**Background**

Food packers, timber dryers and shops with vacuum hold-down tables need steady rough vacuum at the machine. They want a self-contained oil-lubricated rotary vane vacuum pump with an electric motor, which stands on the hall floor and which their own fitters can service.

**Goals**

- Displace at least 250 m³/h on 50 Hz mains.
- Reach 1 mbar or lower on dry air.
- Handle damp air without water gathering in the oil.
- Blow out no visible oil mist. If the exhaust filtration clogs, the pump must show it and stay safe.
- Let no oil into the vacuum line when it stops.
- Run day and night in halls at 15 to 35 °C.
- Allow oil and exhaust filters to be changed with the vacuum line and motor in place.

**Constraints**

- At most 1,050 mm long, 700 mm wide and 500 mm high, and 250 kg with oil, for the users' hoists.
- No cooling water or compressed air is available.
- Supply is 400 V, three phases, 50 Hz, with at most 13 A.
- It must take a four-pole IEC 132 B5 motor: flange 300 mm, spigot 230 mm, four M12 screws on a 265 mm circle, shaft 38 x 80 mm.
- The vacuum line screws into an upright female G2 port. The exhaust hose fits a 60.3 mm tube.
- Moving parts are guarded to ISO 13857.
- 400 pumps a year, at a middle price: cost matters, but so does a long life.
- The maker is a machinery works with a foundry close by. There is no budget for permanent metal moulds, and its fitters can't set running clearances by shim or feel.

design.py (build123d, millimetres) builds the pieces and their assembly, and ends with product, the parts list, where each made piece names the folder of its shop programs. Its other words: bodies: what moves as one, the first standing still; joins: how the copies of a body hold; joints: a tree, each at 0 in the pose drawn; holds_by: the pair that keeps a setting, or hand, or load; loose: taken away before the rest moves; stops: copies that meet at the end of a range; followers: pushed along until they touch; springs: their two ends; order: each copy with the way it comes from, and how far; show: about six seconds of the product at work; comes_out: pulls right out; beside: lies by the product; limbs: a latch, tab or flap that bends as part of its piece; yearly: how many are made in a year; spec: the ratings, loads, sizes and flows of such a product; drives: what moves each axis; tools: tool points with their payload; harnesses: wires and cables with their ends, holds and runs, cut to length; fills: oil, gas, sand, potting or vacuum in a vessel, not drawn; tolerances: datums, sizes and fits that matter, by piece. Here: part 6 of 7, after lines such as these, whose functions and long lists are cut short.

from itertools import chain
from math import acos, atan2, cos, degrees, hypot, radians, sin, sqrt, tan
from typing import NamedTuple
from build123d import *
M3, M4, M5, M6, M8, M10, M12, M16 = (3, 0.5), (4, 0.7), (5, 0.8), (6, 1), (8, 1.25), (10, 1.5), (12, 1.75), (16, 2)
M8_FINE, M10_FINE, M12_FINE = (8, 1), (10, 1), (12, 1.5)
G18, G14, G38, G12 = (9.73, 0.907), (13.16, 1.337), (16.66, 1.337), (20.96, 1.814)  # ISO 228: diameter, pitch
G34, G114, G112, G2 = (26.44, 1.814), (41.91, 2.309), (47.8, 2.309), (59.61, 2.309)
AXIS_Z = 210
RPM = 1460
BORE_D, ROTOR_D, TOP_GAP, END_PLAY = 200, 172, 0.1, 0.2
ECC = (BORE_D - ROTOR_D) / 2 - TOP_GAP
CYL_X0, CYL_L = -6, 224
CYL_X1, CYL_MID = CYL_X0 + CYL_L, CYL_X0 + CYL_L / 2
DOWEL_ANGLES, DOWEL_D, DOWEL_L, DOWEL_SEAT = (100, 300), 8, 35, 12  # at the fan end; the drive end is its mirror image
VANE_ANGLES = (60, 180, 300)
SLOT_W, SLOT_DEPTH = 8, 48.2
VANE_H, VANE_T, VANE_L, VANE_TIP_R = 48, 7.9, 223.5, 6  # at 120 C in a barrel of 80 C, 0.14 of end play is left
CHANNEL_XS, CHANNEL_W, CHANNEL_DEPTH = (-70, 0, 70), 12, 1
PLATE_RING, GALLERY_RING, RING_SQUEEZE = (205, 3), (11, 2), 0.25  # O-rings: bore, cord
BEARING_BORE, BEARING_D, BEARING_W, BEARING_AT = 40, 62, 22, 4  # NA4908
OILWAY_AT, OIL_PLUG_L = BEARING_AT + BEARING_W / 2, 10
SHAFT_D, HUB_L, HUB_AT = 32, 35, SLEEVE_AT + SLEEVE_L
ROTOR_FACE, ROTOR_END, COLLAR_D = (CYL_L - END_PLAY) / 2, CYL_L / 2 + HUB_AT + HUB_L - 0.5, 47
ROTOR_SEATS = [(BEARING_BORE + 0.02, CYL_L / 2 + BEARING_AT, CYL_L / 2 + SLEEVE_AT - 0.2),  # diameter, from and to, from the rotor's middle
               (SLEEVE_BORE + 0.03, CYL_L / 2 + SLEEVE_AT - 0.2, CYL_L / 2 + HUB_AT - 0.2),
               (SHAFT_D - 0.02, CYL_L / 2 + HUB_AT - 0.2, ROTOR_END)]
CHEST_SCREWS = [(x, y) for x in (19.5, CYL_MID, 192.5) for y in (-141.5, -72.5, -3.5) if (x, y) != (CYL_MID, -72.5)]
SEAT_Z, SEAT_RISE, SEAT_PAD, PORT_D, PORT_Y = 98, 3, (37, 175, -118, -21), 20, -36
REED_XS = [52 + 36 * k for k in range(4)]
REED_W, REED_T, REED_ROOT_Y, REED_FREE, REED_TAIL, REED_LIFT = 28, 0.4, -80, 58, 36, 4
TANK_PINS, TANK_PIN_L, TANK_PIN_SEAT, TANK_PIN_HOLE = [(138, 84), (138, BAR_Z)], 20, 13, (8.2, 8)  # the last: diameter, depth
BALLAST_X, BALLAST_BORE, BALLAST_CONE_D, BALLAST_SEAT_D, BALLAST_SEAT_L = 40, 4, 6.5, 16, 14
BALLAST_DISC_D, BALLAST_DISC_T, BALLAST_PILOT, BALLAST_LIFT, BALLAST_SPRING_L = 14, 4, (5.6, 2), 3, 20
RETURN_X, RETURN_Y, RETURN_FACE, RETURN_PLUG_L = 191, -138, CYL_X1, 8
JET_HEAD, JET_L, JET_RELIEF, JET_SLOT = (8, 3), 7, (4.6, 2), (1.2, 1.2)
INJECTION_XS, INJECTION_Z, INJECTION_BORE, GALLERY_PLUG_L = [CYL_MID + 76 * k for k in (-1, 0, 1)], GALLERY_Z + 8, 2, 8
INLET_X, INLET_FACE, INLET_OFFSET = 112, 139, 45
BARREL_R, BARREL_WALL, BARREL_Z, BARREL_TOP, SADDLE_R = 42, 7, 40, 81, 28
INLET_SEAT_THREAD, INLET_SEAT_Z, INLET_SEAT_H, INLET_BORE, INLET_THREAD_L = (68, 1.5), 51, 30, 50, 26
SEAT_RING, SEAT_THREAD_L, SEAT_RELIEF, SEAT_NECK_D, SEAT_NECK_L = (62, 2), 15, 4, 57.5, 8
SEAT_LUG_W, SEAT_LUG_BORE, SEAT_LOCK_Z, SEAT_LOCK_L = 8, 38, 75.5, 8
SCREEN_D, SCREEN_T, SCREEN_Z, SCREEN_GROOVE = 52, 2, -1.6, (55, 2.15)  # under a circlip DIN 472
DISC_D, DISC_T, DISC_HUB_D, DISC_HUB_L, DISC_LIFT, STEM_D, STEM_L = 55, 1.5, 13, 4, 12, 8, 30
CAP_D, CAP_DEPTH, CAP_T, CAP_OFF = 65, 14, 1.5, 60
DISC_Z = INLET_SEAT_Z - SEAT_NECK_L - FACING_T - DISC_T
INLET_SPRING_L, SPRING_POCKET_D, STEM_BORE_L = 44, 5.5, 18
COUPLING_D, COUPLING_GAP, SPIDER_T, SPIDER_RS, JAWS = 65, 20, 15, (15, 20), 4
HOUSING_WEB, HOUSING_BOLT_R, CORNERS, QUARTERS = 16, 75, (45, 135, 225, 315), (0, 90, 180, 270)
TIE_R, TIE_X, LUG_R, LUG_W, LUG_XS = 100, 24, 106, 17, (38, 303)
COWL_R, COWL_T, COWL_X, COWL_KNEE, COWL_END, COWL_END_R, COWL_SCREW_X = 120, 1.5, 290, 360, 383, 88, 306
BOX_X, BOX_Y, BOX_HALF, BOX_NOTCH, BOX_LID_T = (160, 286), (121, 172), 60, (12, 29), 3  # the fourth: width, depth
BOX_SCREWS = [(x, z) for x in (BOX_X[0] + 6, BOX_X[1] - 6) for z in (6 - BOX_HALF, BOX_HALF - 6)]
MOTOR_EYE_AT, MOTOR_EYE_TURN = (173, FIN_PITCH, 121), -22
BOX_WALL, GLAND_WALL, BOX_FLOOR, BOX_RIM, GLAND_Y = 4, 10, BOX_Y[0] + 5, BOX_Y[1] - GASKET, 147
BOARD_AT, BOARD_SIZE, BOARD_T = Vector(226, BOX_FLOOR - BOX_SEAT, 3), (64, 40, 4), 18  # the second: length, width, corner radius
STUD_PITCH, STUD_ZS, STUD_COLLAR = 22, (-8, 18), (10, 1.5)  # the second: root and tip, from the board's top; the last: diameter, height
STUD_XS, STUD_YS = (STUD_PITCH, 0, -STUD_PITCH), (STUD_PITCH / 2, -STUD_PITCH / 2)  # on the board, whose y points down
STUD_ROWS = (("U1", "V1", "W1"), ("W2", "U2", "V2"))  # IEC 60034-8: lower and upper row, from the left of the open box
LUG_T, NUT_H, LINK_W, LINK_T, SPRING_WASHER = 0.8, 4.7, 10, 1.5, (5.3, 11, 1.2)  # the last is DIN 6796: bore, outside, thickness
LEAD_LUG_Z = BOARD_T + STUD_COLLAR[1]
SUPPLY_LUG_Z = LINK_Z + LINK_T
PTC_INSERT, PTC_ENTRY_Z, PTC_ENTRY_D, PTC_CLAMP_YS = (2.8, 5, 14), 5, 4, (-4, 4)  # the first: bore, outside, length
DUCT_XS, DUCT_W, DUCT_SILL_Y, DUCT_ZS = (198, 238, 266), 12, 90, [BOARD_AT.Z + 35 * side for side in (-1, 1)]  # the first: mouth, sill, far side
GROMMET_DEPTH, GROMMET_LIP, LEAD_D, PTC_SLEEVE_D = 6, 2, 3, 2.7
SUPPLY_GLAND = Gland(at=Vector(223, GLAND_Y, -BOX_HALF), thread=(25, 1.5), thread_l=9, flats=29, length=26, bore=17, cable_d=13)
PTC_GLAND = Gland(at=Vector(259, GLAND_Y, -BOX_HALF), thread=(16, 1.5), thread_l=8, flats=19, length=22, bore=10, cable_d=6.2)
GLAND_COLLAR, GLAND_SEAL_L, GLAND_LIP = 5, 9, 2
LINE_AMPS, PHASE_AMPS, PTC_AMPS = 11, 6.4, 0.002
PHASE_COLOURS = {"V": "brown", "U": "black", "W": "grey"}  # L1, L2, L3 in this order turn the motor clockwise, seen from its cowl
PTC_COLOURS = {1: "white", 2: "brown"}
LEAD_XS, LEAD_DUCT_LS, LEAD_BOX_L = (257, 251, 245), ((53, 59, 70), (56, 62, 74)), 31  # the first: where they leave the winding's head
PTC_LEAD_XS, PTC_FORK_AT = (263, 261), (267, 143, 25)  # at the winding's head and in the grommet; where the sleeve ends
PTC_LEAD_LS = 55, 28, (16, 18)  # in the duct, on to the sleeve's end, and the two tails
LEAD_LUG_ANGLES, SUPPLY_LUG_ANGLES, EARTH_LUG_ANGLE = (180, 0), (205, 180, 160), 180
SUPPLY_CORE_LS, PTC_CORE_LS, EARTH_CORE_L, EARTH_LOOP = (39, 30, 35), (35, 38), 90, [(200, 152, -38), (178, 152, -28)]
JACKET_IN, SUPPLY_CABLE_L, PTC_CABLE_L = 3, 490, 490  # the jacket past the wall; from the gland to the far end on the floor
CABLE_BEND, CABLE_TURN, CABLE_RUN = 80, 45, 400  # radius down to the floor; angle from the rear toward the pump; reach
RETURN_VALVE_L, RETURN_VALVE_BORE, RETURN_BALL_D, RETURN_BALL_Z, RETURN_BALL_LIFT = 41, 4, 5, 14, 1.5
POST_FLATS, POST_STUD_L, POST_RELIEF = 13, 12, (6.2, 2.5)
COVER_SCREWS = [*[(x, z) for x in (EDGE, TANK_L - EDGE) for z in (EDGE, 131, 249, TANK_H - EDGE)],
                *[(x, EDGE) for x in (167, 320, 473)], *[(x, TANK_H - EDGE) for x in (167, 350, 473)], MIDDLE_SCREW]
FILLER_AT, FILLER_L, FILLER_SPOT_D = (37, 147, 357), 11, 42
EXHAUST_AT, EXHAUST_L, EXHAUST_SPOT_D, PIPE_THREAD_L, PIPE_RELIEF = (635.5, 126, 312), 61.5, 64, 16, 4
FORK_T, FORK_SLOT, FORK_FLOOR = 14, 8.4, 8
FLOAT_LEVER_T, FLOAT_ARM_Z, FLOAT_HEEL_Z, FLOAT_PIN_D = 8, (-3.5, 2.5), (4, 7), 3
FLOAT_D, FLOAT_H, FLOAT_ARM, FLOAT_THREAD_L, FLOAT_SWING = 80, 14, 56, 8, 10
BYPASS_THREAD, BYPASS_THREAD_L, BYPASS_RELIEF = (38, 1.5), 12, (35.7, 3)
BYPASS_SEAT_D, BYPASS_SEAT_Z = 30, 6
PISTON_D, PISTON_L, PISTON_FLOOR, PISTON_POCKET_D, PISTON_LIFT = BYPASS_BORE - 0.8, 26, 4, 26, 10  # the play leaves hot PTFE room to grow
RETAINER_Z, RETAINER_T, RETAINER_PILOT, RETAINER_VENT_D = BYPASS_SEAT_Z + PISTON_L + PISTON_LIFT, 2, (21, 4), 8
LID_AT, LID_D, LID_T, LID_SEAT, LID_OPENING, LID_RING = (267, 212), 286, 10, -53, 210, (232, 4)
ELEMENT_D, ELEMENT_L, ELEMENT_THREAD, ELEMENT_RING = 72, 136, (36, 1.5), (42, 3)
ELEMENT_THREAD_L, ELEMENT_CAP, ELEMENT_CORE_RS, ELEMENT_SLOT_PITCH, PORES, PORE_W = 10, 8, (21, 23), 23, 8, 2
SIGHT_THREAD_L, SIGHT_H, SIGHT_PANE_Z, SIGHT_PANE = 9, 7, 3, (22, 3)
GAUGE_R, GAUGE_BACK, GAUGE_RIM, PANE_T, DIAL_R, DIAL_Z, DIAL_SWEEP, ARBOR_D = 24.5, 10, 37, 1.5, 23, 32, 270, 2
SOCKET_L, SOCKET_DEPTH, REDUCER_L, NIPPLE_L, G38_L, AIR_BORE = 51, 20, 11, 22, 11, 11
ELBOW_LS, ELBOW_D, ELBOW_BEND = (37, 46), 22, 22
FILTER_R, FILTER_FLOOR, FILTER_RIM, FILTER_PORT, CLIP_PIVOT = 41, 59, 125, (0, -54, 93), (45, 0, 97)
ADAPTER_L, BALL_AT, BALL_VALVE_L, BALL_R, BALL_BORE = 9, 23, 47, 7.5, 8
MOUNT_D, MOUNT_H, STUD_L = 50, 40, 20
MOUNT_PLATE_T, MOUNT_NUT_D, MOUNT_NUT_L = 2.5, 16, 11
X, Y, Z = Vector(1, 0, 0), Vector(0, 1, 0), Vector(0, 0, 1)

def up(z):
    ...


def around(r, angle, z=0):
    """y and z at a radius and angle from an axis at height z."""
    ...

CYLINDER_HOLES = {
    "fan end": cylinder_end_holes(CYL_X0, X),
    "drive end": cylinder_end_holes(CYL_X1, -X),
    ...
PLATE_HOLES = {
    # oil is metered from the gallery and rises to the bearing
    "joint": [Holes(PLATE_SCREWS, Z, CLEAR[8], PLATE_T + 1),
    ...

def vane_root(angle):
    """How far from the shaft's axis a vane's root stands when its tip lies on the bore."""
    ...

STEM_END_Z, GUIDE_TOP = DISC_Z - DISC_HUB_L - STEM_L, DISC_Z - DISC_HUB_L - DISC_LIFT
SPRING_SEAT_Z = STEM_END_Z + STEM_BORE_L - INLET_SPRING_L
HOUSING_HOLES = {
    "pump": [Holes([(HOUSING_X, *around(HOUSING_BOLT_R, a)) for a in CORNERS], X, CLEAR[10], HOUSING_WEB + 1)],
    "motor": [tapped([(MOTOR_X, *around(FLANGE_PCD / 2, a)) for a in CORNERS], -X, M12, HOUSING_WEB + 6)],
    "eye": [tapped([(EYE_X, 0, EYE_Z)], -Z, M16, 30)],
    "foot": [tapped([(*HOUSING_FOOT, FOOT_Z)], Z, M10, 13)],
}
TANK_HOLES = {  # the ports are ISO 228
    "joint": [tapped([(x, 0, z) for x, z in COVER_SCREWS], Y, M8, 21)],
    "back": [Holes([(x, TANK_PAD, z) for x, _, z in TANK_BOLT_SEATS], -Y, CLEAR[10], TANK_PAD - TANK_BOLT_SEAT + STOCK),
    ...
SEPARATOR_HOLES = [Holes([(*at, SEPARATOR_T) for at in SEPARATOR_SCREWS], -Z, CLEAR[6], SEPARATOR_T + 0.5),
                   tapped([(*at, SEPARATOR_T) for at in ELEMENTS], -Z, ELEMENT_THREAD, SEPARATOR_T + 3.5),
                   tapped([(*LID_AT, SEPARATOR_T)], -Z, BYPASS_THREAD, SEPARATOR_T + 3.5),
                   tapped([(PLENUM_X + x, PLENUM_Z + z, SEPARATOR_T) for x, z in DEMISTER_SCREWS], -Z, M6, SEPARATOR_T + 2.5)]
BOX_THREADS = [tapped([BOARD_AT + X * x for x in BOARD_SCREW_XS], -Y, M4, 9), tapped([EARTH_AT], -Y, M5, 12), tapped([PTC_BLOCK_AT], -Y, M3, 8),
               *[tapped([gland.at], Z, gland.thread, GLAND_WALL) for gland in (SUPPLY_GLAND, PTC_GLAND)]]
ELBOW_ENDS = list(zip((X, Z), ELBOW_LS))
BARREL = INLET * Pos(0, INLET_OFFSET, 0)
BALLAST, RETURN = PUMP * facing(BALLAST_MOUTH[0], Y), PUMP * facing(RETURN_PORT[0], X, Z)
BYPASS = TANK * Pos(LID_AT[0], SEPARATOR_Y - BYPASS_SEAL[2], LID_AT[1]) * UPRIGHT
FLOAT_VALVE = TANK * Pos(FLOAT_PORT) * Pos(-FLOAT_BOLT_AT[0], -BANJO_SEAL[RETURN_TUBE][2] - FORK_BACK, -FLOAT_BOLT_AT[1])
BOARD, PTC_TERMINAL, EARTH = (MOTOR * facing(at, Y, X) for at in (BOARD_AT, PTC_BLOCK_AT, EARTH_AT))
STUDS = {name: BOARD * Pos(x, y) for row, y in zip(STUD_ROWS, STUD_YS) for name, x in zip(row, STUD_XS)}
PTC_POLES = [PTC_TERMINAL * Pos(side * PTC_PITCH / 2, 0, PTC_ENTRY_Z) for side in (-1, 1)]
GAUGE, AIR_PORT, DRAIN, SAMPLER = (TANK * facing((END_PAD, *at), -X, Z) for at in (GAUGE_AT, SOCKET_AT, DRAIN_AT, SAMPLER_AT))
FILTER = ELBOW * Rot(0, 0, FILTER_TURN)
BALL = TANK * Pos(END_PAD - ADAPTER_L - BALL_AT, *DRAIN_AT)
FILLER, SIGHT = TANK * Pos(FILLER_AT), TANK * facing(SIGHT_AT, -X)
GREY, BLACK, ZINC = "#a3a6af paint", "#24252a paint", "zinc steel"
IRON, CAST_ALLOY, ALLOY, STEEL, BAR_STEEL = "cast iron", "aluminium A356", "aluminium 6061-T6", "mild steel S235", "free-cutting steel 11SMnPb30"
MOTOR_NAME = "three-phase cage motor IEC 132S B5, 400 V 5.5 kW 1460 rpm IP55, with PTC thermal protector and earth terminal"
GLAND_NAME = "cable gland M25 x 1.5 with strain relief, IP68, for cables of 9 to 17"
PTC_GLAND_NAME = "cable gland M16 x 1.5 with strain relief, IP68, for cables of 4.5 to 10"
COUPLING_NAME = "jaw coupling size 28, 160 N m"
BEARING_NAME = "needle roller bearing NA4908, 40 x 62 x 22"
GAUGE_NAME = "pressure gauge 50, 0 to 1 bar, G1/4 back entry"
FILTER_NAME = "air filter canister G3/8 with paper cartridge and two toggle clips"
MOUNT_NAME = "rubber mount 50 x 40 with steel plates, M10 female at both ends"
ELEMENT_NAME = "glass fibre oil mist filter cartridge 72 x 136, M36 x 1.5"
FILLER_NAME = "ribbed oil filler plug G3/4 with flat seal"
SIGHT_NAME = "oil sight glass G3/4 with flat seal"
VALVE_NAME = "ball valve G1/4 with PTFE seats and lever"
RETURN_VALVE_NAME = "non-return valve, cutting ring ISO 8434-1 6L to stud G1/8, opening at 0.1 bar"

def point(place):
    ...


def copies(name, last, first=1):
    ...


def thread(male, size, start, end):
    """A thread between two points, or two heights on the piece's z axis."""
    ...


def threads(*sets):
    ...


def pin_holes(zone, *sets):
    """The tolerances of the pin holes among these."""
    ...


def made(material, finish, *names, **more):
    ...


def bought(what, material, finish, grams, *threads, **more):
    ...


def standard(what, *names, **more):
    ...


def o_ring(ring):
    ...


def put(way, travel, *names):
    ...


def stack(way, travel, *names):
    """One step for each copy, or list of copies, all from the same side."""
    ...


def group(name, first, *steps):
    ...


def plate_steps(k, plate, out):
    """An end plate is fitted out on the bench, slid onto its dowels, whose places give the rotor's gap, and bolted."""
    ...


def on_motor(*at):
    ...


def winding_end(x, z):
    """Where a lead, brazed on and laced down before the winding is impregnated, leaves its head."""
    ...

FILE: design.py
def in_grommet(grommet, x, z):
    return {"by": grommet, "at": on_motor(x, BOX_FLOOR + (GROMMET_LIP - GROMMET_DEPTH) / 2, z), "along": list(Y), "after": grommet}


def ring_lug(on, place, angle, **more):
    """A tinned M5 ring lug for 1.5 to 2.5 mm2, crimped on after threading; its barrel points so many degrees from the top toward the cowl."""
    x, z = around(1, angle)
    return {"on": on, "by": "ring M5", "at": point(place), "out": point(Pos(x, 0, z)), "row": list(Y), "fitted_in_place": True, **more}


def stud_lug(name, height, angle, **more):
    return ring_lug(f"Terminal stud-{list(STUDS).index(name) + 1}", STUDS[name] * up(height), angle, **more)


def ferrule(pole, way, **more):
    """A wire's end in the upper or lower mouth of the thermistors' terminal block."""
    return {"on": f"Terminal insert-{pole}", "by": "ferrule", "at": point(Pos(way * PTC_INSERT[2] / 2) * PTC_POLES[pole - 1]), "out": list(way),
            "fitted_in_place": True, **more}

def winding_leads():
    """They stand out of the ducts; the grommets slide down over them, and each is then crimped and laid on its stud"""
    ends, holds, runs, wires = {}, {}, [], []
    for row, z, angle, grommet, lengths in zip(STUD_ROWS, DUCT_ZS, LEAD_LUG_ANGLES, GROMMET_COPIES, LEAD_DUCT_LS):
        for name, head_x, stud_x, length in zip(row, LEAD_XS, STUD_XS, lengths):
            coil, hold = f"coil {name}", f"grommet {name}"
            ends |= {coil: winding_end(head_x, z), name: stud_lug(name, LEAD_LUG_Z, angle, after=grommet)}
            holds[hold] = in_grommet(grommet, BOARD_AT.X + stud_x, z)
            runs.append([coil, length, hold, LEAD_BOX_L, name])
            wires.append([name, f"{coil}.1", f"{name}.1", f"1.5 mm2 silicone 600 V {PHASE_COLOURS[name[0]]}", PHASE_AMPS])
    return {"name": "Winding leads", "after": "Motor winding-1", "ends": ends, "holds": holds, "runs": runs, "wires": wires}


def thermistor_leads():
    """From the three PTC thermistors, in series; a silicone glass sleeve parts the pair from the winding's leads"""
    (head_x, grommet_x), z, grommet, (in_duct, in_box, tails) = PTC_LEAD_XS, DUCT_ZS[1], GROMMET_COPIES[1], PTC_LEAD_LS
    return {"name": "Thermistor leads", "after": "Motor winding-1",
            "ends": {"thermistors": winding_end(head_x, z), **{f"TP{k}": ferrule(k, Z, after=grommet) for k in PTC_COLOURS}},
            "holds": {"grommet": in_grommet(grommet, grommet_x, z), "fork": {"at": on_motor(PTC_FORK_AT), "along": list(-Z)}},
            "runs": [{"via": ["thermistors", in_duct, "grommet", in_box, "fork"], "cover": "white sleeve"},
                     *[["fork", length, f"TP{k}"] for k, length in enumerate(tails, 1)]],
            "wires": [[f"TP{k}", f"thermistors.{k}", f"TP{k}.1", "0.25 mm2 PTFE 600 V black", PTC_AMPS] for k in PTC_COLOURS]}


def site_cable(name, kind, gland, seal, length, cores):
    """The last stretch of a cable that the installer brings from the starter: over the floor, up into its gland, and stripped just inside the wall.
    The gland is tightened when the cores are connected"""
    foot, away = Vector(on_motor(gland.at)[:2]) + Z * gland.cable_d / 2, Vector(around(1, -CABLE_TURN))
    bend = [foot + away * CABLE_BEND, foot + (away + Z) * CABLE_BEND * (1 - sqrt(0.5))]
    outside, inside = gland.length - GLAND_LIP - GLAND_SEAL_L / 2, GLAND_WALL + JACKET_IN
    return {"name": name, "after": "Filler cap-1",
            "ends": {"starter": {"by": "open", "at": point(Pos(foot + away * CABLE_RUN)), "out": point(Pos(-away))},
                     "jacket": {"by": "strip", "at": on_motor(gland.at + Z * inside), "along": list(Z)}},
            "holds": {"gland": {"by": seal, "at": on_motor(gland.at - Z * outside), "along": list(Z), "after": "Earth screw-1"}},
            "runs": [["starter", length, *[point(Pos(at)) for at in bend], "gland", outside + inside, "jacket"]],
            "cables": [{"kind": f"installer's {kind}, which goes on uncut to the starter", "d": gland.cable_d, "from": "starter", "to": "jacket",
                        "cores": [[net, net, net, colour, amps] for net, colour, amps in cores]}]}


def supply_cable():
    """The earth core has the most slack, so that it is the last to tear."""
    cores = [*[(f"L{k}", colour, LINE_AMPS) for k, colour in enumerate(PHASE_COLOURS.values(), 1)], ("PE", "green-yellow", 0)]
    lugs = {**{name: stud_lug(name, SUPPLY_LUG_Z, angle) for name, angle in zip(STUD_ROWS[0], SUPPLY_LUG_ANGLES)},
            "earth": ring_lug("Motor case-1", EARTH, EARTH_LUG_ANGLE)}
    harness = site_cable("Supply cable", "4x2.5 rubber cable H07BN4-F, 750 V, 90 C", SUPPLY_GLAND, "Cable gland seal-1", SUPPLY_CABLE_L, cores)
    harness["ends"] |= lugs
    harness["runs"] += [*[["jacket", length, name] for name, length in zip(STUD_ROWS[0], SUPPLY_CORE_LS)],
                        ["jacket", EARTH_CORE_L, *[on_motor(at) for at in EARTH_LOOP], "earth"]]
    harness["wires"] = [[net, f"jacket.{net}", f"{lug}.1", f"2.5 mm2 flex 600 V {colour}", amps]
                        for (net, colour, amps), lug in zip(cores, [*[f"{phase}1" for phase in PHASE_COLOURS], "earth"])]
    return harness


def thermistor_cable():
    """Its screen is earthed at the starter alone, and ends under shrink tube at the motor."""
    cores = [(f"TP{k}", colour, PTC_AMPS) for k, colour in PTC_COLOURS.items()]
    harness = site_cable("Thermistor cable", "2x0.75 screened cable, 500 V, 90 C", PTC_GLAND, "Signal cable gland seal-1", PTC_CABLE_L, cores)
    harness["ends"] |= {f"TP{k}": ferrule(k, -Z) for k in PTC_COLOURS}
    harness["runs"] += [["jacket", length, f"TP{k}"] for k, length in enumerate(PTC_CORE_LS, 1)]
    harness["wires"] = [[net, f"jacket.{net}", f"{net}.1", f"0.75 mm2 flex {colour}", amps] for net, colour, amps in cores]
    return harness


GROMMET_COPIES = ["Lower lead grommet-1", "Upper lead grommet-1"]
FILTER_AXES = Plane(FILTER)
SPARE_MOUNT, FILLER_PLUG = ["Rubber mount-5", *copies("Mount plate", 10, 9)], ["Filler cap-1", "Filler cap plate-1", "Filler seal-1"]
MOTOR_ROTOR = ["Motor shaft-1", "Motor rotor-1", "Motor cage-1", *copies("Motor bearing inner ring", 2), "Motor fan-1"]
MOTOR_FRAME = ["Motor case-1", "Motor flange-1", "Motor end shield-1", *copies("Motor tie bolt", 4), "Motor stator-1", "Motor winding-1",
               *copies("Motor bearing outer ring", 2), "Motor cowl-1", "Motor rating plate-1"]
VANE_STROKES = [(vane_root(0) - vane_root(a), vane_root(180) - vane_root(a)) for a in VANE_ANGLES]
REEDS_OPEN = {f"reed {k}": REED_LIFT for k in range(1, len(REED_XS) + 1)}
RETURN_OPEN = {"float valve": FLOAT_SWING, "return valve": RETURN_BALL_LIFT}

product = {
    "name": "Oil-lubricated rotary vane vacuum pump, 300 m3/h",
    "yearly": 400,
    "pieces": {
        **made(IRON, GREY, "Cylinder", threads=threads(*CYLINDER_HOLES["foot"], *CYLINDER_HOLES["return port"], *CYLINDER_HOLES["injection"])),
        **made(IRON, GREY, "Coupling housing", threads=threads(*HOUSING_HOLES["foot"])),
        **made(IRON, GREY, "Fan end plate"),
        **made(IRON, GREY, "Drive end plate", threads=threads(*PLATE_HOLES["posts"])),
        **made("ductile iron GJS-600", "steel", "Rotor"),
        **made("aluminium 2618", "aluminium", "Vane"),
        **made(ALLOY, "aluminium", "Inlet disc", "Demister spacer", "Float valve body", "Float lever", "Bypass retainer"),
        **made(ALLOY, "aluminium", "Baffle spacer", folder="demister_spacer"),
        **made(ALLOY, "aluminium", "Separator plate", threads=threads(*SEPARATOR_HOLES)),
        **made(ALLOY, "aluminium", "Bypass body", threads=[thread(True, BYPASS_THREAD, -BYPASS_RELIEF[1], -BYPASS_THREAD_L)]),
        **made("stainless spring steel 301", "stainless steel", "Reed", flexible=True),
        **made(STEEL, "steel", "Reed stop", "Suction tube"),
        **made(STEEL, GREY, "Chest cover", "Supply coil", "Delivery coil", "Feed pipe", "Return tube"),
        **made("rubber NBR", "#8d9098 rubber", "Inlet gasket", "Separator gasket", "Cover gasket"),
        **made("rubber FKM", "black rubber", "Chest gasket", "Outlet gasket", "Ballast gasket", "Disc facing", "Float pad"),
        **made("brass C360", "brass", "Ballast seat", "Float valve seat"),
        **made("brass C360", "brass", "Return jet", "Injection jet", threads=[thread(True, M6, -JET_RELIEF[1], -JET_L)]),
        **made("PTFE", "white plastic", "Ballast disc", "Bypass piston"),
        **made("stainless steel 304", "stainless steel", "Ballast spring", "Inlet spring", "Bypass spring"),
        **made(CAST_ALLOY, GREY, "Inlet housing",
               threads=[thread(False, INLET_SEAT_THREAD, (0, INLET_OFFSET, INLET_SEAT_Z + SEAT_THREAD_L + 2), (0, INLET_OFFSET, INLET_SEAT_Z))]),
        **made(BAR_STEEL, GREY, "Inlet seat",
               threads=[thread(True, INLET_SEAT_THREAD, SEAT_THREAD_L, 0), thread(False, G2, INLET_SEAT_H, INLET_SEAT_H - INLET_THREAD_L)]),
        **made(CAST_ALLOY, GREY, "Fan", "Coupling fan", "Tank cover", "Service lid"),
        **made(STEEL, ZINC, "Fan washer", "Cooler tray"),
        **made("steel DC01", ZINC, "Seal keeper"),
        **made("steel DC01", "steel", "Baffle", "Demister tray", "Demister grid"),
        **made("PA6 cast", "black plastic", "Lower comb", "Side comb"),
        **made("steel DC01", BLACK, "Hood", "Hood end", "Fan collar", "Hood bulkhead", "Fan guard"),
        **made(BAR_STEEL, ZINC, "Hood post", threads=[thread(True, M8, 0, -POST_STUD_L)]),
        **made(CAST_ALLOY, GREY, "Tank", threads=threads(*[like for side in ("inside", "top", "bottom", "ends") for like in TANK_HOLES[side]])),
        **made(STEEL, GREY, "Exhaust pipe", threads=[thread(True, G2, 0, -PIPE_THREAD_L)]),
        **made(STEEL, GREY, "Ballast socket", threads=[thread(True, G112, 0, -PIPE_THREAD_L), thread(False, G114, SOCKET_L, SOCKET_L - SOCKET_DEPTH)]),
        **made("aluminium 1050-H14", "aluminium", "Rating plate"),

        "Motor case": bought(MOTOR_NAME, "aluminium", GREY, 5200, thread(False, M8, MOTOR_EYE_AT, Vector(MOTOR_EYE_AT) - Z * 16),
                             *[thread(False, M5, (x, BOX_RIM, z), (x, BOX_Y[1] - 12, z)) for x, z in BOX_SCREWS], *threads(*BOX_THREADS)),
        "Motor flange": bought(MOTOR_NAME, IRON, GREY, 7600,
                               *[thread(False, M6, (LUG_XS[0], *around(TIE_R, a)), (TIE_X - 2, *around(TIE_R, a))) for a in QUARTERS]),
        "Motor end shield": bought(MOTOR_NAME, IRON, GREY, 2700,
                                   *[thread(False, M5, (COWL_SCREW_X, *around(COWL_R - 2, a)), (COWL_SCREW_X, *around(COWL_R - 14, a))) for a in CORNERS]),
        "Motor tie bolt": bought(MOTOR_NAME, "steel", GREY, 65, thread(True, M6, TIE_X - LUG_XS[1] + 20, TIE_X - LUG_XS[1])),
        "Motor stator": bought(MOTOR_NAME, "electrical steel M400-50A", "blackened steel", 12000),
        "Motor winding": bought(MOTOR_NAME, "copper winding", "copper", 5200),
        "Motor shaft": bought(MOTOR_NAME, "steel", "steel", 6300),
        "Motor rotor": bought(MOTOR_NAME, "electrical steel M400-50A", "blackened steel", 7200),
        "Motor cage": bought(MOTOR_NAME, "aluminium", "aluminium", 760),
        "Motor bearing outer ring": bought(MOTOR_NAME, "bearing steel 100Cr6", "steel", 280),
        "Motor bearing inner ring": bought(MOTOR_NAME, "bearing steel 100Cr6", "steel", 130),
        "Motor fan": bought(MOTOR_NAME, "PP-GF30", "black plastic", 180),
        "Motor rating plate": bought(MOTOR_NAME, "aluminium", "#4b4846 paint", 2.5),
        "Motor cowl": bought(MOTOR_NAME, "steel", GREY, 900),
        "Terminal box lid": bought(MOTOR_NAME, "aluminium", GREY, 130),
        "Terminal board": bought(MOTOR_NAME, "bakelite", "black plastic", 70),
        "Terminal box gasket": bought(MOTOR_NAME, "rubber NBR", "#8d9098 rubber", 4),
        "Terminal stud": bought(MOTOR_NAME, "brass", "brass", 5, thread(True, M5, STUD_COLLAR[1], STUD_ZS[1])),
        "Terminal nut": bought(MOTOR_NAME, "brass", "brass", 1.4, thread(False, M5, 0, NUT_H)),
        "Terminal link": bought(MOTOR_NAME, "brass", "brass", 3.3),
        **{name: bought(MOTOR_NAME, "spring steel", ZINC, 0.7) for name in ("Terminal spring washer", "Earth spring washer")},
        **{name: bought(MOTOR_NAME, "silicone", "black rubber", 8) for name in ("Lower lead grommet", "Upper lead grommet")},
        "Thermistor terminal block": bought(MOTOR_NAME, "PA6 V0", "white plastic", 4),
        "Terminal insert": bought(MOTOR_NAME, "brass", "brass", 1.7),
        "Cable gland": bought(GLAND_NAME, "PA6", "grey plastic", 18, thread(True, SUPPLY_GLAND.thread, 0, -SUPPLY_GLAND.thread_l)),
        "Cable gland seal": bought(GLAND_NAME, "rubber NBR", "black rubber", 1.7),
        "Signal cable gland": bought(PTC_GLAND_NAME, "PA6", "grey plastic", 7, thread(True, PTC_GLAND.thread, 0, -PTC_GLAND.thread_l)),
        "Signal cable gland seal": bought(PTC_GLAND_NAME, "rubber NBR", "black rubber", 0.9),
        "Pump hub": bought(COUPLING_NAME, "steel", "steel", 760, thread(False, M8, (HUB_L / 2, 0, COUPLING_D / 2), (HUB_L / 2, 0, 19))),
        "Motor hub": bought(COUPLING_NAME, "steel", "steel", 670, thread(False, M8, (HUB_L / 2, 0, COUPLING_D / 2), (HUB_L / 2, 0, 22))),
        "Coupling spider": bought(COUPLING_NAME, "rubber PU", "orange plastic", 30),
        "Bearing outer ring": bought(BEARING_NAME, "bearing steel 100Cr6", "steel", 150),
        "Bearing inner ring": bought(BEARING_NAME, "bearing steel 100Cr6", "steel", 90),
        "Shaft sleeve": bought("hardened inner ring IR 35 x 42 x 20, plunge ground", "bearing steel 100Cr6", "steel", 65),
        "Shaft seal": bought("radial shaft seal for pressure, form BABSL, 42 x 62 x 7 FKM, 3 bar at 1500 rpm", "rubber FKM", "brown rubber", 18),
        "Circlip": bought("circlip DIN 472 62 x 2", "spring steel", "blackened steel", 11, flexible=True),
        "Screen circlip": bought("circlip DIN 472 52 x 2, stainless", "stainless spring steel 301", "stainless steel", 8, flexible=True),
        "Bypass circlip": bought("circlip DIN 472 38 x 1.5", "spring steel", "blackened steel", 4, flexible=True),
        "Bypass sealing washer": bought("sealing washer DIN 7603 A 38 x 44 x 2", "aluminium", "aluminium", 2),
        "Float": bought("closed-cell ebonite float 80 x 14 with an M4 insert", "ebonite", "black plastic", 14, thread(False, M4, 0, -FLOAT_THREAD_L)),
        "Oilway plug": bought("pipe plug DIN 906 M12 x 1.5", "steel", ZINC, 6, thread(True, M12_FINE, 0, -OIL_PLUG_L)),
        "Return duct plug": bought("pipe plug DIN 906 M8 x 1", "steel", ZINC, 2, thread(True, M8_FINE, 0, -RETURN_PLUG_L)),
        "Gallery plug": bought("pipe plug DIN 906 M10 x 1", "steel", ZINC, 3, thread(True, M10_FINE, 0, -GALLERY_PLUG_L)),
        "Key": bought("parallel key DIN 6885 A 10 x 8 x 28", "steel C45", "steel", 16),
        "Sealing washer": bought("bonded sealing washer 10.7 x 18, steel with FKM lip", "steel", ZINC, 2),
        "Plate O-ring": o_ring(PLATE_RING), "Gallery O-ring": o_ring(GALLERY_RING), "Seat O-ring": o_ring(SEAT_RING),
        "Mist filter O-ring": o_ring(ELEMENT_RING), "Lid O-ring": o_ring(LID_RING),
        "Inlet screen": bought(f"rimmed gauze disc for a bore of {SCREEN_D}", "stainless steel 304", "stainless steel", 8),
        "Inlet cap": bought("tapered protective plug for G2", "LDPE", "#a3a6af plastic", 9),
        "Oil strainer": bought("suction strainer 30 for tube 12", "stainless steel 304", "stainless steel", 25),
        "Mist filter": bought(ELEMENT_NAME, "PA6-GF30", "black plastic", 110, thread(True, ELEMENT_THREAD, 0, -ELEMENT_THREAD_L)),
        "Mist filter medium": bought(ELEMENT_NAME, "glass fibre", "#e4dfcf plastic", 110),
        "Demister pad": bought("knitted wire mesh pad 196 x 196 x 15", "stainless steel 304", "stainless steel", 110),
        "Feed banjo": bought("cutting-ring banjo body ISO 8434-1 12L", "steel", GREY, 90),
        "Feed banjo bolt": bought("hollow bolt G1/4", "steel", GREY, 40, thread(True, G14, 0, -11)),
        "Return banjo": bought("cutting-ring banjo body ISO 8434-1 6L", "steel", GREY, 38),
        "Return banjo bolt": bought("hollow bolt G1/8", "steel", GREY, 18, thread(True, G18, 0, -8)),
        "Feed sealing washer": bought("sealing washer DIN 7603 A 14 x 18 x 1.5", "copper", "copper", 1.5),
        "Return sealing washer": bought("sealing washer DIN 7603 A 10 x 14 x 1", "copper", "copper", 0.7),
        "Tube union": bought("cutting-ring union ISO 8434-1 12L", "steel", ZINC, 75),
        "Return valve": bought(RETURN_VALVE_NAME, "steel", ZINC, 60, thread(True, G18, 0, -8)),
        "Return valve ball": bought(RETURN_VALVE_NAME, "steel", "steel", 0.5),
        "Eyebolt": bought("eyebolt DIN 580 M16", "steel", GREY, 280, thread(True, M16, 0, -27)),
        "Motor eyebolt": bought("eyebolt DIN 580 M8", "steel", GREY, 60, thread(True, M8, 0, -13)),
        "Filler cap": bought(FILLER_NAME, "PA6-GF30", "black plastic", 22, thread(True, G34, 0, -FILLER_L)),
        "Filler cap plate": bought(FILLER_NAME, "aluminium", "#c8302c paint", 1.5),
        "Filler seal": bought(FILLER_NAME, "rubber NBR", "black rubber", 0.7),
        "Sight glass body": bought(SIGHT_NAME, "brass", "brass", 45, thread(True, G34, 0, -SIGHT_THREAD_L)),
        "Sight glass": bought(SIGHT_NAME, "glass", "clear", 3),
        "Sight glass seal": bought(SIGHT_NAME, "rubber NBR", "black rubber", 0.7),
        "Drive rivet": bought("round head grooved pin ISO 8746 2 x 4", "steel", ZINC, 0.2),
        "Gauge case": bought(GAUGE_NAME, "steel", GREY, 85, thread(True, G14, 0, -12)),
        "Gauge dial": bought(GAUGE_NAME, "aluminium", "white paint", 4),
        "Gauge pointer": bought(GAUGE_NAME, "aluminium", "black paint", 0.3),
        "Gauge window": bought(GAUGE_NAME, "acrylic", "clear", 3.5),
        "Gauge bezel": bought(GAUGE_NAME, "steel", "chrome", 12),
        "Ballast reducer": bought("reducing bush G1 1/4 x G3/8", "steel", GREY, 210, thread(True, G114, 0, -13), thread(False, G38, REDUCER_L, -3)),
        "Ballast elbow": bought("elbow G3/8, both ends male", "steel", GREY, 110, *[thread(True, G38, way * at, way * (at + G38_L)) for way, at in ELBOW_ENDS]),
        "Air filter bowl": bought(FILTER_NAME, "steel", BLACK, 240, thread(False, G38, ELBOW_LS[1], FILTER_FLOOR),
                                  thread(False, G38, FILTER_PORT, (0, -FILTER_R, FILTER_PORT[2]))),
        "Air filter seal": bought(FILTER_NAME, "rubber NBR", "black rubber", 4),
        "Air filter lid": bought(FILTER_NAME, "steel", BLACK, 70),
        "Air filter cartridge": bought(FILTER_NAME, "paper", "#e4dfcf plastic", 40),
        "Air filter clip": bought(FILTER_NAME, "spring steel", ZINC, 4, flexible=True),
        "Air nipple": bought("hexagon extension G3/8", "steel", ZINC, 80, thread(True, G38, 0, -G38_L)),
        "Drain reducer": bought("reducing bush G1/2 x G1/4", "brass", "chrome", 55, thread(True, G12, 0, -13), thread(False, G14, ADAPTER_L, -3)),
        "Drain valve": bought(VALVE_NAME, "brass", "chrome", 85, thread(True, G14, 0, -10), thread(False, G14, BALL_VALVE_L, BALL_VALVE_L - 11)),
        "Drain ball": bought(VALVE_NAME, "stainless steel 304", "chrome", 12),
        "Drain lever": bought(VALVE_NAME, "aluminium", "#1558c8 paint", 22),
        "Drain plug": bought("screw plug DIN 908 G1/4", "steel", ZINC, 20, thread(True, G14, 0, -9)),
        "Sampling valve": bought("spring-closed oil sampling valve G3/8", "brass", "brass", 180, thread(True, G38, 0, -G38_L)),
        "Rubber mount": bought(MOUNT_NAME, "rubber NR", "black rubber", 75),
        "Mount plate": bought(MOUNT_NAME, "steel", ZINC, 39, thread(False, M10, 0, MOUNT_NUT_L)),
        **standard("ISO4762 M4x12", "Thread locked float screw"),
        **standard("ISO4762 M6x8", "Thread locked guard foot screw"),
        **standard("ISO4762 M6x10", "Thread locked guard screw"),
        **standard("ISO4762 M6x12", "Thread locked reed screw"),
        **standard("ISO4762 M6x16", "Thread locked tray screw"),
        **standard("ISO4762 M6x16", "Lid screw", "Chest screw", finish=GREY),
        **standard("ISO4762 M6x20", "Thread locked separator screw", "Comb screw"),
        **standard("ISO4762 M6x35", "Thread locked demister screw"),
        **standard("ISO4762 M6x40", "Thread locked baffle screw"),
        **standard("ISO4762 M8x40", "End plate screw", "Inlet screw", finish=GREY),
        **standard("ISO4762 M8x70", "Cover screw", finish=GREY),
        **standard("ISO4762 M10x30", "Housing screw", "Thread locked tank screw", "Thread locked fan screw"),
        **standard("ISO4017 M12x30", "Motor bolt", finish=GREY),
        **standard("ISO7045 M3x20", "Terminal block screw", finish=ZINC),
        **standard("ISO7045 M4x20", "Terminal board screw", finish=ZINC),
        **standard("ISO7045 M5x12", "Cowl screw", "Terminal box screw", finish=GREY),
        **standard("ISO7045 M5x12", "Earth screw", finish=ZINC),
        **standard("ISO7380 M4x8", "Thread locked keeper screw"),
        **standard("ISO7380 M6x12", "Hood screw", finish="blackened steel"),
        **standard("ISO7380 M6x16", "Side comb screw", finish="blackened steel"),
        **standard("ISO7089 M6", "Hood washer", finish="blackened steel"),
        **standard(f"ISO4026 M6x{SEAT_LOCK_L}", "Thread locked seat set screw"),
        **standard("ISO4026 M8x10", "Thread locked hub set screw"),
        **standard(f"ISO4026 M10x{STUD_L}", "Mount stud"),
        **standard(f"ISO2338 {DOWEL_D}x{DOWEL_L}", "Dowel"),
        **standard(f"ISO2338 {DOWEL_D}x{TANK_PIN_L}", "Tank dowel"),
        **standard(f"ISO2338 {FLOAT_PIN_D}x{FORK_T}", "Float pin"),
    },
    "bodies": {
        "frame": ["Cylinder-1"],
        "rotor": ["Rotor-1", *copies("Bearing inner ring", 2), *copies("Shaft sleeve", 2), *copies("Key", 2),
                  "Fan-1", "Fan washer-1", "Thread locked fan screw-1",
                  "Pump hub-1", "Coupling spider-1", "Motor hub-1", *copies("Thread locked hub set screw", 2), "Coupling fan-1", *MOTOR_ROTOR],
        **{f"vane {k}": [f"Vane-{k}"] for k in (1, 2, 3)},
        "inlet disc": ["Inlet disc-1", "Disc facing-1"],
        "inlet cap": ["Inlet cap-1"],
        "ballast disc": ["Ballast disc-1"],
        "return ball": ["Return valve ball-1"],
        "bypass piston": ["Bypass piston-1"],
        "float": ["Float lever-1", "Float pad-1", "Float-1", "Thread locked float screw-1"],
        "drain lever": ["Drain ball-1", "Drain lever-1"],
        "filler cap": FILLER_PLUG,
        "pointer": ["Gauge pointer-1"],
    },
    "joins": [
        *[[f"{ring}-{k}", "Rotor-1", "press"] for ring in ("Bearing inner ring", "Shaft sleeve") for k in (1, 2)],
        *[[piece, plate, "press"] for k, plate in ((1, "Fan end plate-1"), (2, "Drive end plate-1"))
          for piece in (f"Bearing outer ring-{k}", *copies("Shaft seal", 2 * k, 2 * k - 1))],
        *[[dowel, "Cylinder-1", "press"] for dowel in copies("Dowel", 4) + copies("Tank dowel", 2)],
        *[[rivet, "Tank-1", "press"] for rivet in copies("Drive rivet", 2)],
        *[[rivet, "Motor case-1", "press"] for rivet in copies("Drive rivet", 4, 3)],
        ["Ballast seat-1", "Cylinder-1", "press"], ["Oil strainer-1", "Suction tube-1", "crimp"],
        ["Suction tube-1", "Tank-1", "glue"],  # anaerobic retaining compound, oil-proof to 180 C
        ["Float valve seat-1", "Float valve body-1", "press"], ["Float pin-1", "Float valve body-1", "press"], ["Float pad-1", "Float lever-1", "press"],
        ["Gauge bezel-1", "Gauge case-1", "crimp"], ["Gauge dial-1", "Gauge case-1", "press"],
        ["Disc facing-1", "Inlet disc-1", "glue"],  # heat-cured epoxy
        ["Hood end-1", "Hood-1", "weld"],  # TIG corner seam
        ["Fan collar-1", "Hood end-1", "weld"], ["Hood bulkhead-1", "Hood-1", "weld"],  # TIG stitches
        ["Supply coil-1", "Delivery coil-1", "weld"],  # TIG butt seam, with the turns sprung apart
        # each nut drives a cutting ring into the tube, and can be undone; fitting, ring and nut are one piece
        ["Feed banjo-1", "Feed pipe-1", "crimp"], ["Tube union-1", "Feed pipe-1", "crimp"], ["Tube union-1", "Supply coil-1", "crimp"],
        ["Feed banjo-2", "Delivery coil-1", "crimp"], ["Return banjo-1", "Return tube-1", "crimp"], ["Return valve-1", "Return tube-1", "crimp"],
    ],

    "joints": [
        {"name": "rotor", "type": "hinge", "on": "frame", "moves": "rotor", "at": [CYL_MID, 0, AXIS_Z], "axis": [-1, 0, 0]},
        *[{"name": f"vane {k}", "type": "slide", "on": "rotor", "moves": f"vane {k}", "at": [CYL_MID, *around(ROTOR_D / 2, a, AXIS_Z)],
           "axis": [0, *around(1, a)], "range": stroke} for k, (a, stroke) in enumerate(zip(VANE_ANGLES, VANE_STROKES), 1)],
        {"name": "inlet valve", "type": "slide", "on": "frame", "moves": "inlet disc", "at": point(BARREL * up(DISC_Z)), "axis": [0, 0, -1],
         "range": [0, DISC_LIFT], "holds_by": "load"},
        {"name": "inlet cap", "type": "slide", "on": "frame", "moves": "inlet cap", "at": point(BARREL * up(BARREL_TOP)), "axis": [0, 0, 1],
         "range": [0, CAP_OFF], "loose": True},
        {"name": "ballast valve", "type": "slide", "on": "frame", "moves": "ballast disc", "at": point(BALLAST * up(BALLAST_SEAT_L)), "axis": [0, 1, 0],
         "range": [0, BALLAST_LIFT], "holds_by": "load"},
        {"name": "return valve", "type": "slide", "on": "frame", "moves": "return ball", "at": point(RETURN * up(RETURN_BALL_Z)), "axis": [-1, 0, 0],
         "range": [0, RETURN_BALL_LIFT], "holds_by": "load"},
        {"name": "bypass valve", "type": "slide", "on": "frame", "moves": "bypass piston", "at": point(BYPASS * up(BYPASS_SEAT_Z)), "axis": [0, -1, 0],
         "range": [0, PISTON_LIFT], "holds_by": "load"},
        {"name": "float valve", "type": "hinge", "on": "frame", "moves": "float", "at": point(FLOAT_VALVE), "axis": [0, 1, 0],
         "range": [0, FLOAT_SWING], "holds_by": "load"},
        {"name": "gauge", "type": "hinge", "on": "frame", "moves": "pointer", "at": point(GAUGE * up(DIAL_Z)), "axis": [1, 0, 0], "range": [0, DIAL_SWEEP],
         "holds_by": "load"},
        {"name": "drain", "type": "hinge", "on": "frame", "moves": "drain lever", "at": point(BALL), "axis": [0, 0, 1], "range": [0, 90],
         "holds_by": ["Drain valve-1", "Drain ball-1"]},
        {"name": "filler", "type": "screw", "on": "frame", "moves": "filler cap", "at": point(FILLER), "axis": [0, 0, 1], "pitch": G34[1],
         "range": [0, 7 * 360], "comes_out": True},
    ],
    "followers": [{"joint": f"vane {k}", "between": [f"Vane-{k}", "Cylinder-1"], "toward": 1} for k in (1, 2, 3)],
    "limbs": [{"name": name, "of": f"Reed-{k}", "box": [[-REED_W, 0, -1], [REED_W, REED_FREE + 1, 1]], "at": [x, REED_ROOT_Y, AXIS_Z + SEAT_Z + REED_T],
               "axis": [1, 0, 0], "range": [0, REED_LIFT]} for k, (name, x) in enumerate(zip(REEDS_OPEN, REED_XS), 1)],
    "stops": [
        {"joint": "inlet valve", "at": 0, "between": ["Disc facing-1", "Inlet seat-1"]},
        {"joint": "inlet valve", "at": DISC_LIFT, "between": ["Inlet disc-1", "Inlet housing-1"]},
        {"joint": "ballast valve", "at": 0, "between": ["Ballast disc-1", "Ballast seat-1"]},
        {"joint": "ballast valve", "at": BALLAST_LIFT, "between": ["Ballast disc-1", "Cylinder-1"]},
        *[{"joint": "return valve", "at": at, "between": ["Return valve ball-1", "Return valve-1"]} for at in (0, RETURN_BALL_LIFT)],
        {"joint": "bypass valve", "at": 0, "between": ["Bypass piston-1", "Bypass body-1"]},
        {"joint": "bypass valve", "at": PISTON_LIFT, "between": ["Bypass piston-1", "Bypass retainer-1"]},
        {"joint": "float valve", "at": 0, "between": ["Float pad-1", "Float valve seat-1"]},
        {"joint": "float valve", "at": FLOAT_SWING, "between": ["Float lever-1", "Float valve body-1"]},
        {"joint": "filler", "at": 0, "between": ["Filler seal-1", "Tank-1"]},
    ],
    "springs": [
        {"copy": "Inlet spring-1", "from": ["frame", point(BARREL * up(SPRING_SEAT_Z))], "to": ["inlet disc", point(BARREL * up(STEM_END_Z + STEM_BORE_L))]},
        {"copy": "Ballast spring-1", "from": ["frame", point(BALLAST * up(BALLAST_SEAT_L + BALLAST_DISC_T + BALLAST_SPRING_L))],
         "to": ["ballast disc", point(BALLAST * up(BALLAST_SEAT_L + BALLAST_DISC_T))]},
        {"copy": "Bypass spring-1", "from": ["frame", point(BYPASS * up(RETAINER_Z))],
         "to": ["bypass piston", point(BYPASS * up(BYPASS_SEAT_Z + PISTON_FLOOR))]},
    ],
    "drives": [{"joint": "rotor", "by": ["Motor case-1", "Motor shaft-1"], "rated": 36, "peak": 90, "speed": 6 * RPM, "brake": False}],
    # the inlet carries the user's vacuum hose and line filter
    "tools": [{"on": "Inlet seat-1", "at": point(BARREL * up(INLET_SEAT_Z + INLET_SEAT_H)), "payload_kg": 5}],
    # Supply: 400 V, three phases, 50 Hz, 11 A, from the user's starter (isolator, stop button, contactor, motor circuit breaker set to 11 A).
    # Motor, the only load: 4 x 2.5 mm2 through the M25 gland; L1, L2, L3 on the studs V1, U1, W1, and PE on the earth screw.
    # Winding: six leads of 1.5 mm2 with 6.4 A each, one to a stud; the links U1-W2, V1-U2 and W1-V2 make the delta.
    # Thermistors, the only sensor: 2.5 V, 2 mA from the starter's tripping relay, which drops the contactor; 2 x 0.75 mm2 through the M16 gland.
    "harnesses": [winding_leads(), thermistor_leads(), supply_cable(), thermistor_cable()],
    "fills": [{"in": "Tank-1", "of": "mineral oil", "litres": 6.5}],
    "beside": SPARE_MOUNT,
    "order": [
        {"put": ["Cylinder-1"]},
        *stack(Z, 60, copies("Reed", 4), copies("Reed stop", 4), copies("Thread locked reed screw", 8), "Chest gasket-1",
               "Chest cover-1", copies("Chest screw", len(CHEST_SCREWS))),
        *stack(-Y, 40, "Ballast spring-1", "Ballast disc-1", "Ballast seat-1", copies("Tank dowel", 2)),
        # plugs, jets, studs and posts go in with thread locker, as do the screws that are named so
        put(-Y, 20, "Return duct plug-1"), *stack(X, 40, "Return jet-1", ["Return valve-1", "Return valve ball-1"]),
        *stack(-Z, 60, copies("Injection jet", 3), copies("Gallery plug", 3)),
        *plate_steps(2, "Drive end plate", X),
        group("rotor", ["Rotor-1"], *stack(-X, 90, "Bearing inner ring-1", "Shaft sleeve-1"), *stack(X, 90, "Bearing inner ring-2", "Shaft sleeve-2")),
        *stack(-X, 320, "@rotor", copies("Vane", 3)),
        *plate_steps(1, "Fan end plate", -X),
        put(Z, 20, *copies("Key", 2)),
        put(X, 60, "Pump hub-1"), put(Z, 20, "Thread locked hub set screw-1"),
        *stack(X, 180, "Coupling spider-1", "Coupling housing-1", copies("Housing screw", 4)),
        *stack(-X, 110, "Fan guard-1", "Thread locked guard screw-1", "Fan-1", "Fan washer-1", "Thread locked fan screw-1"),
        *stack(Y, 60, "Feed sealing washer-3", "Feed banjo-2", "Feed sealing washer-4", "Feed banjo bolt-2"),
        put(-Z, 60, "Cooler tray-1"), {"put": copies("Thread locked tray screw", 2), "path": [[-18, 0, 0], [0, -230, 0]]},
        put(Z, 20, *copies("Thread locked guard foot screw", 2)),
        group("coil", ["Delivery coil-1"], put(-X, 120, "Supply coil-1")), put(-X, 200, "@coil"),
        *stack(X, 60, "Tube union-1", "Feed pipe-1", "Feed banjo-1", "Return tube-1"),
        put(-Y, 30, "Return banjo-1", "Feed sealing washer-1"), put(Z, 10, "Return sealing washer-1"),
        put(Y, 200, "Lower comb-1"), put(-Z, 20, *copies("Comb screw", 2)),
        # the tank's screws take 35 N m, 18 kN each
        *stack(-Y, 200, ["Outlet gasket-1", "Ballast gasket-1"], "Tank-1", copies("Sealing washer", 4), copies("Thread locked tank screw", 4)),
        *stack(Y, 50, "Feed sealing washer-2", "Feed banjo bolt-1"), *stack(-Z, 40, "Return sealing washer-2", "Return banjo bolt-1"),
        group("suction", ["Suction tube-1"], put(-Z, 20, "Oil strainer-1")),
        group("float", ["Float lever-1"], put(X, 10, "Float pad-1"), put(-Z, 30, "Float-1"), put(Z, 20, "Thread locked float screw-1")),
        group("float valve", ["Float valve body-1"], *stack(-X, 30, "Float valve seat-1", "@float"), put(-Y, 20, "Float pin-1")),
        *stack(-Y, 200, "Return sealing washer-3", "@float valve", "Return sealing washer-4", "Return banjo bolt-2"),
        group("bypass valve", ["Bypass body-1"], *stack(-Y, 60, "Bypass piston-1", "Bypass spring-1", "Bypass retainer-1", "Bypass circlip-1")),
        group("separator", ["Separator plate-1"],
              *stack(Y, 50, copies("Demister spacer", 4), "Demister grid-1", "Demister pad-1", "Demister tray-1",
                     copies("Thread locked demister screw", 4)),
              *stack(-Y, 20, "Bypass sealing washer-1", "@bypass valve")),
        *stack(-Y, 200, "@suction", copies("Baffle spacer", 2), "Baffle-1", copies("Thread locked baffle screw", 2),
               "Separator gasket-1", "@separator", copies("Thread locked separator screw", 8),
               "Cover gasket-1", "Tank cover-1", copies("Cover screw", len(COVER_SCREWS)), copies("Mist filter O-ring", 4),
               copies("Mist filter", 4) + copies("Mist filter medium", 4), "Lid O-ring-1", "Service lid-1", copies("Lid screw", 4)),
        *stack(-Z, 30, copies("Mount stud", 4), copies("Rubber mount", 4) + copies("Mount plate", 8)),
        # the motor comes with its pins, screws, terminals, leads and eyebolt in place, which are fitted here
        group("motor", MOTOR_FRAME + MOTOR_ROTOR, put(Z, 40, *copies("Drive rivet", 4, 3)),
              *stack(Y, 60, ["Terminal board-1", *copies("Terminal stud", 6)], copies("Terminal board screw", 2),
                     ["Thermistor terminal block-1", *copies("Terminal insert", 2)], "Terminal block screw-1",
                     GROMMET_COPIES, copies("Terminal nut", 6), copies("Terminal link", 3)),
              *[put((0, *around(1, a)), 20, f"Cowl screw-{k}") for k, a in enumerate(CORNERS, 1)],
              *stack(-Z, 20, ["Cable gland-1", "Cable gland seal-1"], ["Signal cable gland-1", "Signal cable gland seal-1"]),
              put(Z, 20, "Motor eyebolt-1"), *stack(-X, 90, "Coupling fan-1", "Motor hub-1"), put(Z, 20, "Thread locked hub set screw-2")),
        put(X, 120, "@motor"),
        {"put": ["Motor bolt-1", "Motor bolt-4"], "path": [[34, 0, 0], [0, 0, 160]]},
        {"put": ["Motor bolt-2", "Motor bolt-3"], "path": [[34, 0, 0], [0, 0, -100]]},
        group("disc", ["Inlet disc-1"], put(Z, 10, "Disc facing-1")),
        # the seat takes 150 N m, and is locked so that it stays when the vacuum line is unscrewed
        group("inlet", ["Inlet housing-1"], *stack(Z, 110, "Inlet spring-1", "@disc", "Seat O-ring-1", "Inlet seat-1", "Inlet screen-1", "Screen circlip-1"),
              put(-Y, 20, "Thread locked seat set screw-1")),
        *stack(Y, 70, "Inlet gasket-1", "@inlet", copies("Inlet screw", 4)), put(Z, CAP_OFF, "Inlet cap-1"),
        put(Z, 30, *copies("Hood post", 2)),
        group("hood end", ["Hood end-1"], put(X, 20, "Fan collar-1")),
        group("hood", ["Hood-1"], put(-X, 30, "@hood end"), put(-Z, 380, "Hood bulkhead-1"), put(-Y, 30, "Side comb-1"),
              put(Y, 20, *copies("Side comb screw", 2))),
        *stack(Z, 380, "@hood", copies("Hood washer", 2), copies("Hood screw", 2), "Eyebolt-1"), put(-X, 20, *copies("Hood screw", 4, 3)),
        # the pipe threads that have no washer go in with thread sealant, which also holds each fitting as it is turned
        put(X, 30, "Exhaust pipe-1"),
        # the drain valve is screwed in with its lever open, before the sampling valve stands in its stem's way
        *stack(-X, 30, ["Sight glass body-1", "Sight glass-1", "Sight glass seal-1"],
               "Drain reducer-1", ["Drain valve-1", "Drain ball-1", "Drain lever-1"], "Drain plug-1", "Sampling valve-1",
               ["Gauge case-1", "Gauge dial-1", "Gauge pointer-1", "Gauge window-1", "Gauge bezel-1"],
               "Ballast socket-1", "Ballast reducer-1", "Ballast elbow-1"),
        put(FILTER_AXES.z_dir, 30, "Air filter bowl-1", "Air filter cartridge-1", "Air filter seal-1", "Air filter lid-1", *copies("Air filter clip", 2)),
        put(-FILTER_AXES.y_dir, 20, "Air nipple-1"),
        *stack(Z, 40, "Rating plate-1", copies("Drive rivet", 2), FILLER_PLUG),
        # both cables are connected in the open terminal box; its nuts and the earth screw take 2.5 N m
        *stack(Y, 60, [*copies("Terminal spring washer", 6), "Earth spring washer-1"], [*copies("Terminal nut", 12, 7), "Earth screw-1"],
               "Terminal box gasket-1", "Terminal box lid-1", copies("Terminal box screw", 4)),
        put(X, 40, *SPARE_MOUNT),
    ],
    "show": [
        {"move": {"inlet cap": CAP_OFF}, "seconds": 0.5},
        {"move": {"rotor": 180, "inlet valve": DISC_LIFT, "ballast valve": BALLAST_LIFT, "gauge": 0.3 * DIAL_SWEEP, **REEDS_OPEN}, "seconds": 1},
        {"move": {"rotor": 900, **RETURN_OPEN}, "seconds": 2, "steady": True},
        {"move": {"rotor": 1080, "inlet valve": 0, "ballast valve": 0, "gauge": 0, **dict.fromkeys(REEDS_OPEN | RETURN_OPEN, 0)}, "seconds": 1},
        {"move": {"drain": 90, "filler": 1080}, "seconds": 0.8},
        {"move": {"drain": 0, "filler": 0, "inlet cap": 0}, "seconds": 0.8},
    ],
    # Nothing is set at assembly: the dowel holes are placed from the bore and from the bearing's seat, which gives a top gap of 0.08 to 0.15 (0.03 at worst).
    "tolerances": {
        "Cylinder": {"general": "ISO 2768-mK", "datums": [[CYL_X1, 110, -ECC], [CYL_MID, 0, -ECC - BORE_D / 2]],
                     "features": [{"at": [CYL_MID, 0, -ECC - BORE_D / 2], "size": "H6", "ra": 0.8}, {"at": [CYL_X0, 110, -ECC], "place": 0.02},
                                  *pin_holes(0.04, *CYLINDER_HOLES["fan end"], *CYLINDER_HOLES["drive end"]), *pin_holes(0.1, *CYLINDER_HOLES["tank"])]},
        "Rotor": {"general": "ISO 2768-fH", "datums": [[ROTOR_FACE, 0, 60], [CYL_L / 2 + OILWAY_AT, 0, BEARING_BORE / 2]],
                  "features": [{"at": [0, 0, ROTOR_D / 2], "size": "h6", "position": 0.015, "ra": 0.8}, {"at": [-ROTOR_FACE, 0, 60], "place": 0.02},
                               *[{"at": [side * (start + stop) / 2, 0, -d / 2], "size": "h6", "ra": 0.4} for d, start, stop in ROTOR_SEATS for side in (-1, 1)],
                               *[{"at": point(Rot(-a, 0, 0) * Pos(0, side * SLOT_W / 2, (ROTOR_D - SLOT_DEPTH) / 2)), "place": 0.02, "ra": 1.6}
                                 for a in VANE_ANGLES for side in (-1, 1)],
                               *[{"at": [0, *around(ROTOR_D / 2 - SLOT_DEPTH, a)], "place": 0.05} for a in VANE_ANGLES]]},
        "Vane": {"general": "ISO 2768-fH", "datums": [[0, VANE_T / 2, VANE_H / 2], [-VANE_L / 2, 0, VANE_H / 2]],
                 "features": [{"at": [CHANNEL_W, -VANE_T / 2, VANE_H / 2], "place": 0.02}, {"at": [VANE_L / 2, 0, VANE_H / 2], "place": 0.03},
                              {"at": [CHANNEL_W, 0, 0], "place": 0.05}]},
        **{plate: {"general": "ISO 2768-mK", "datums": [[0, 60, 0], [BEARING_D / 2, 0, OILWAY_AT]],
                   "features": [{"at": [BEARING_D / 2, 0, OILWAY_AT], "size": "JS7", "ra": 0.8}, *pin_holes(0.03, *PLATE_HOLES["joint"])]}
           for plate in ("Fan end plate", "Drive end plate")},
    },
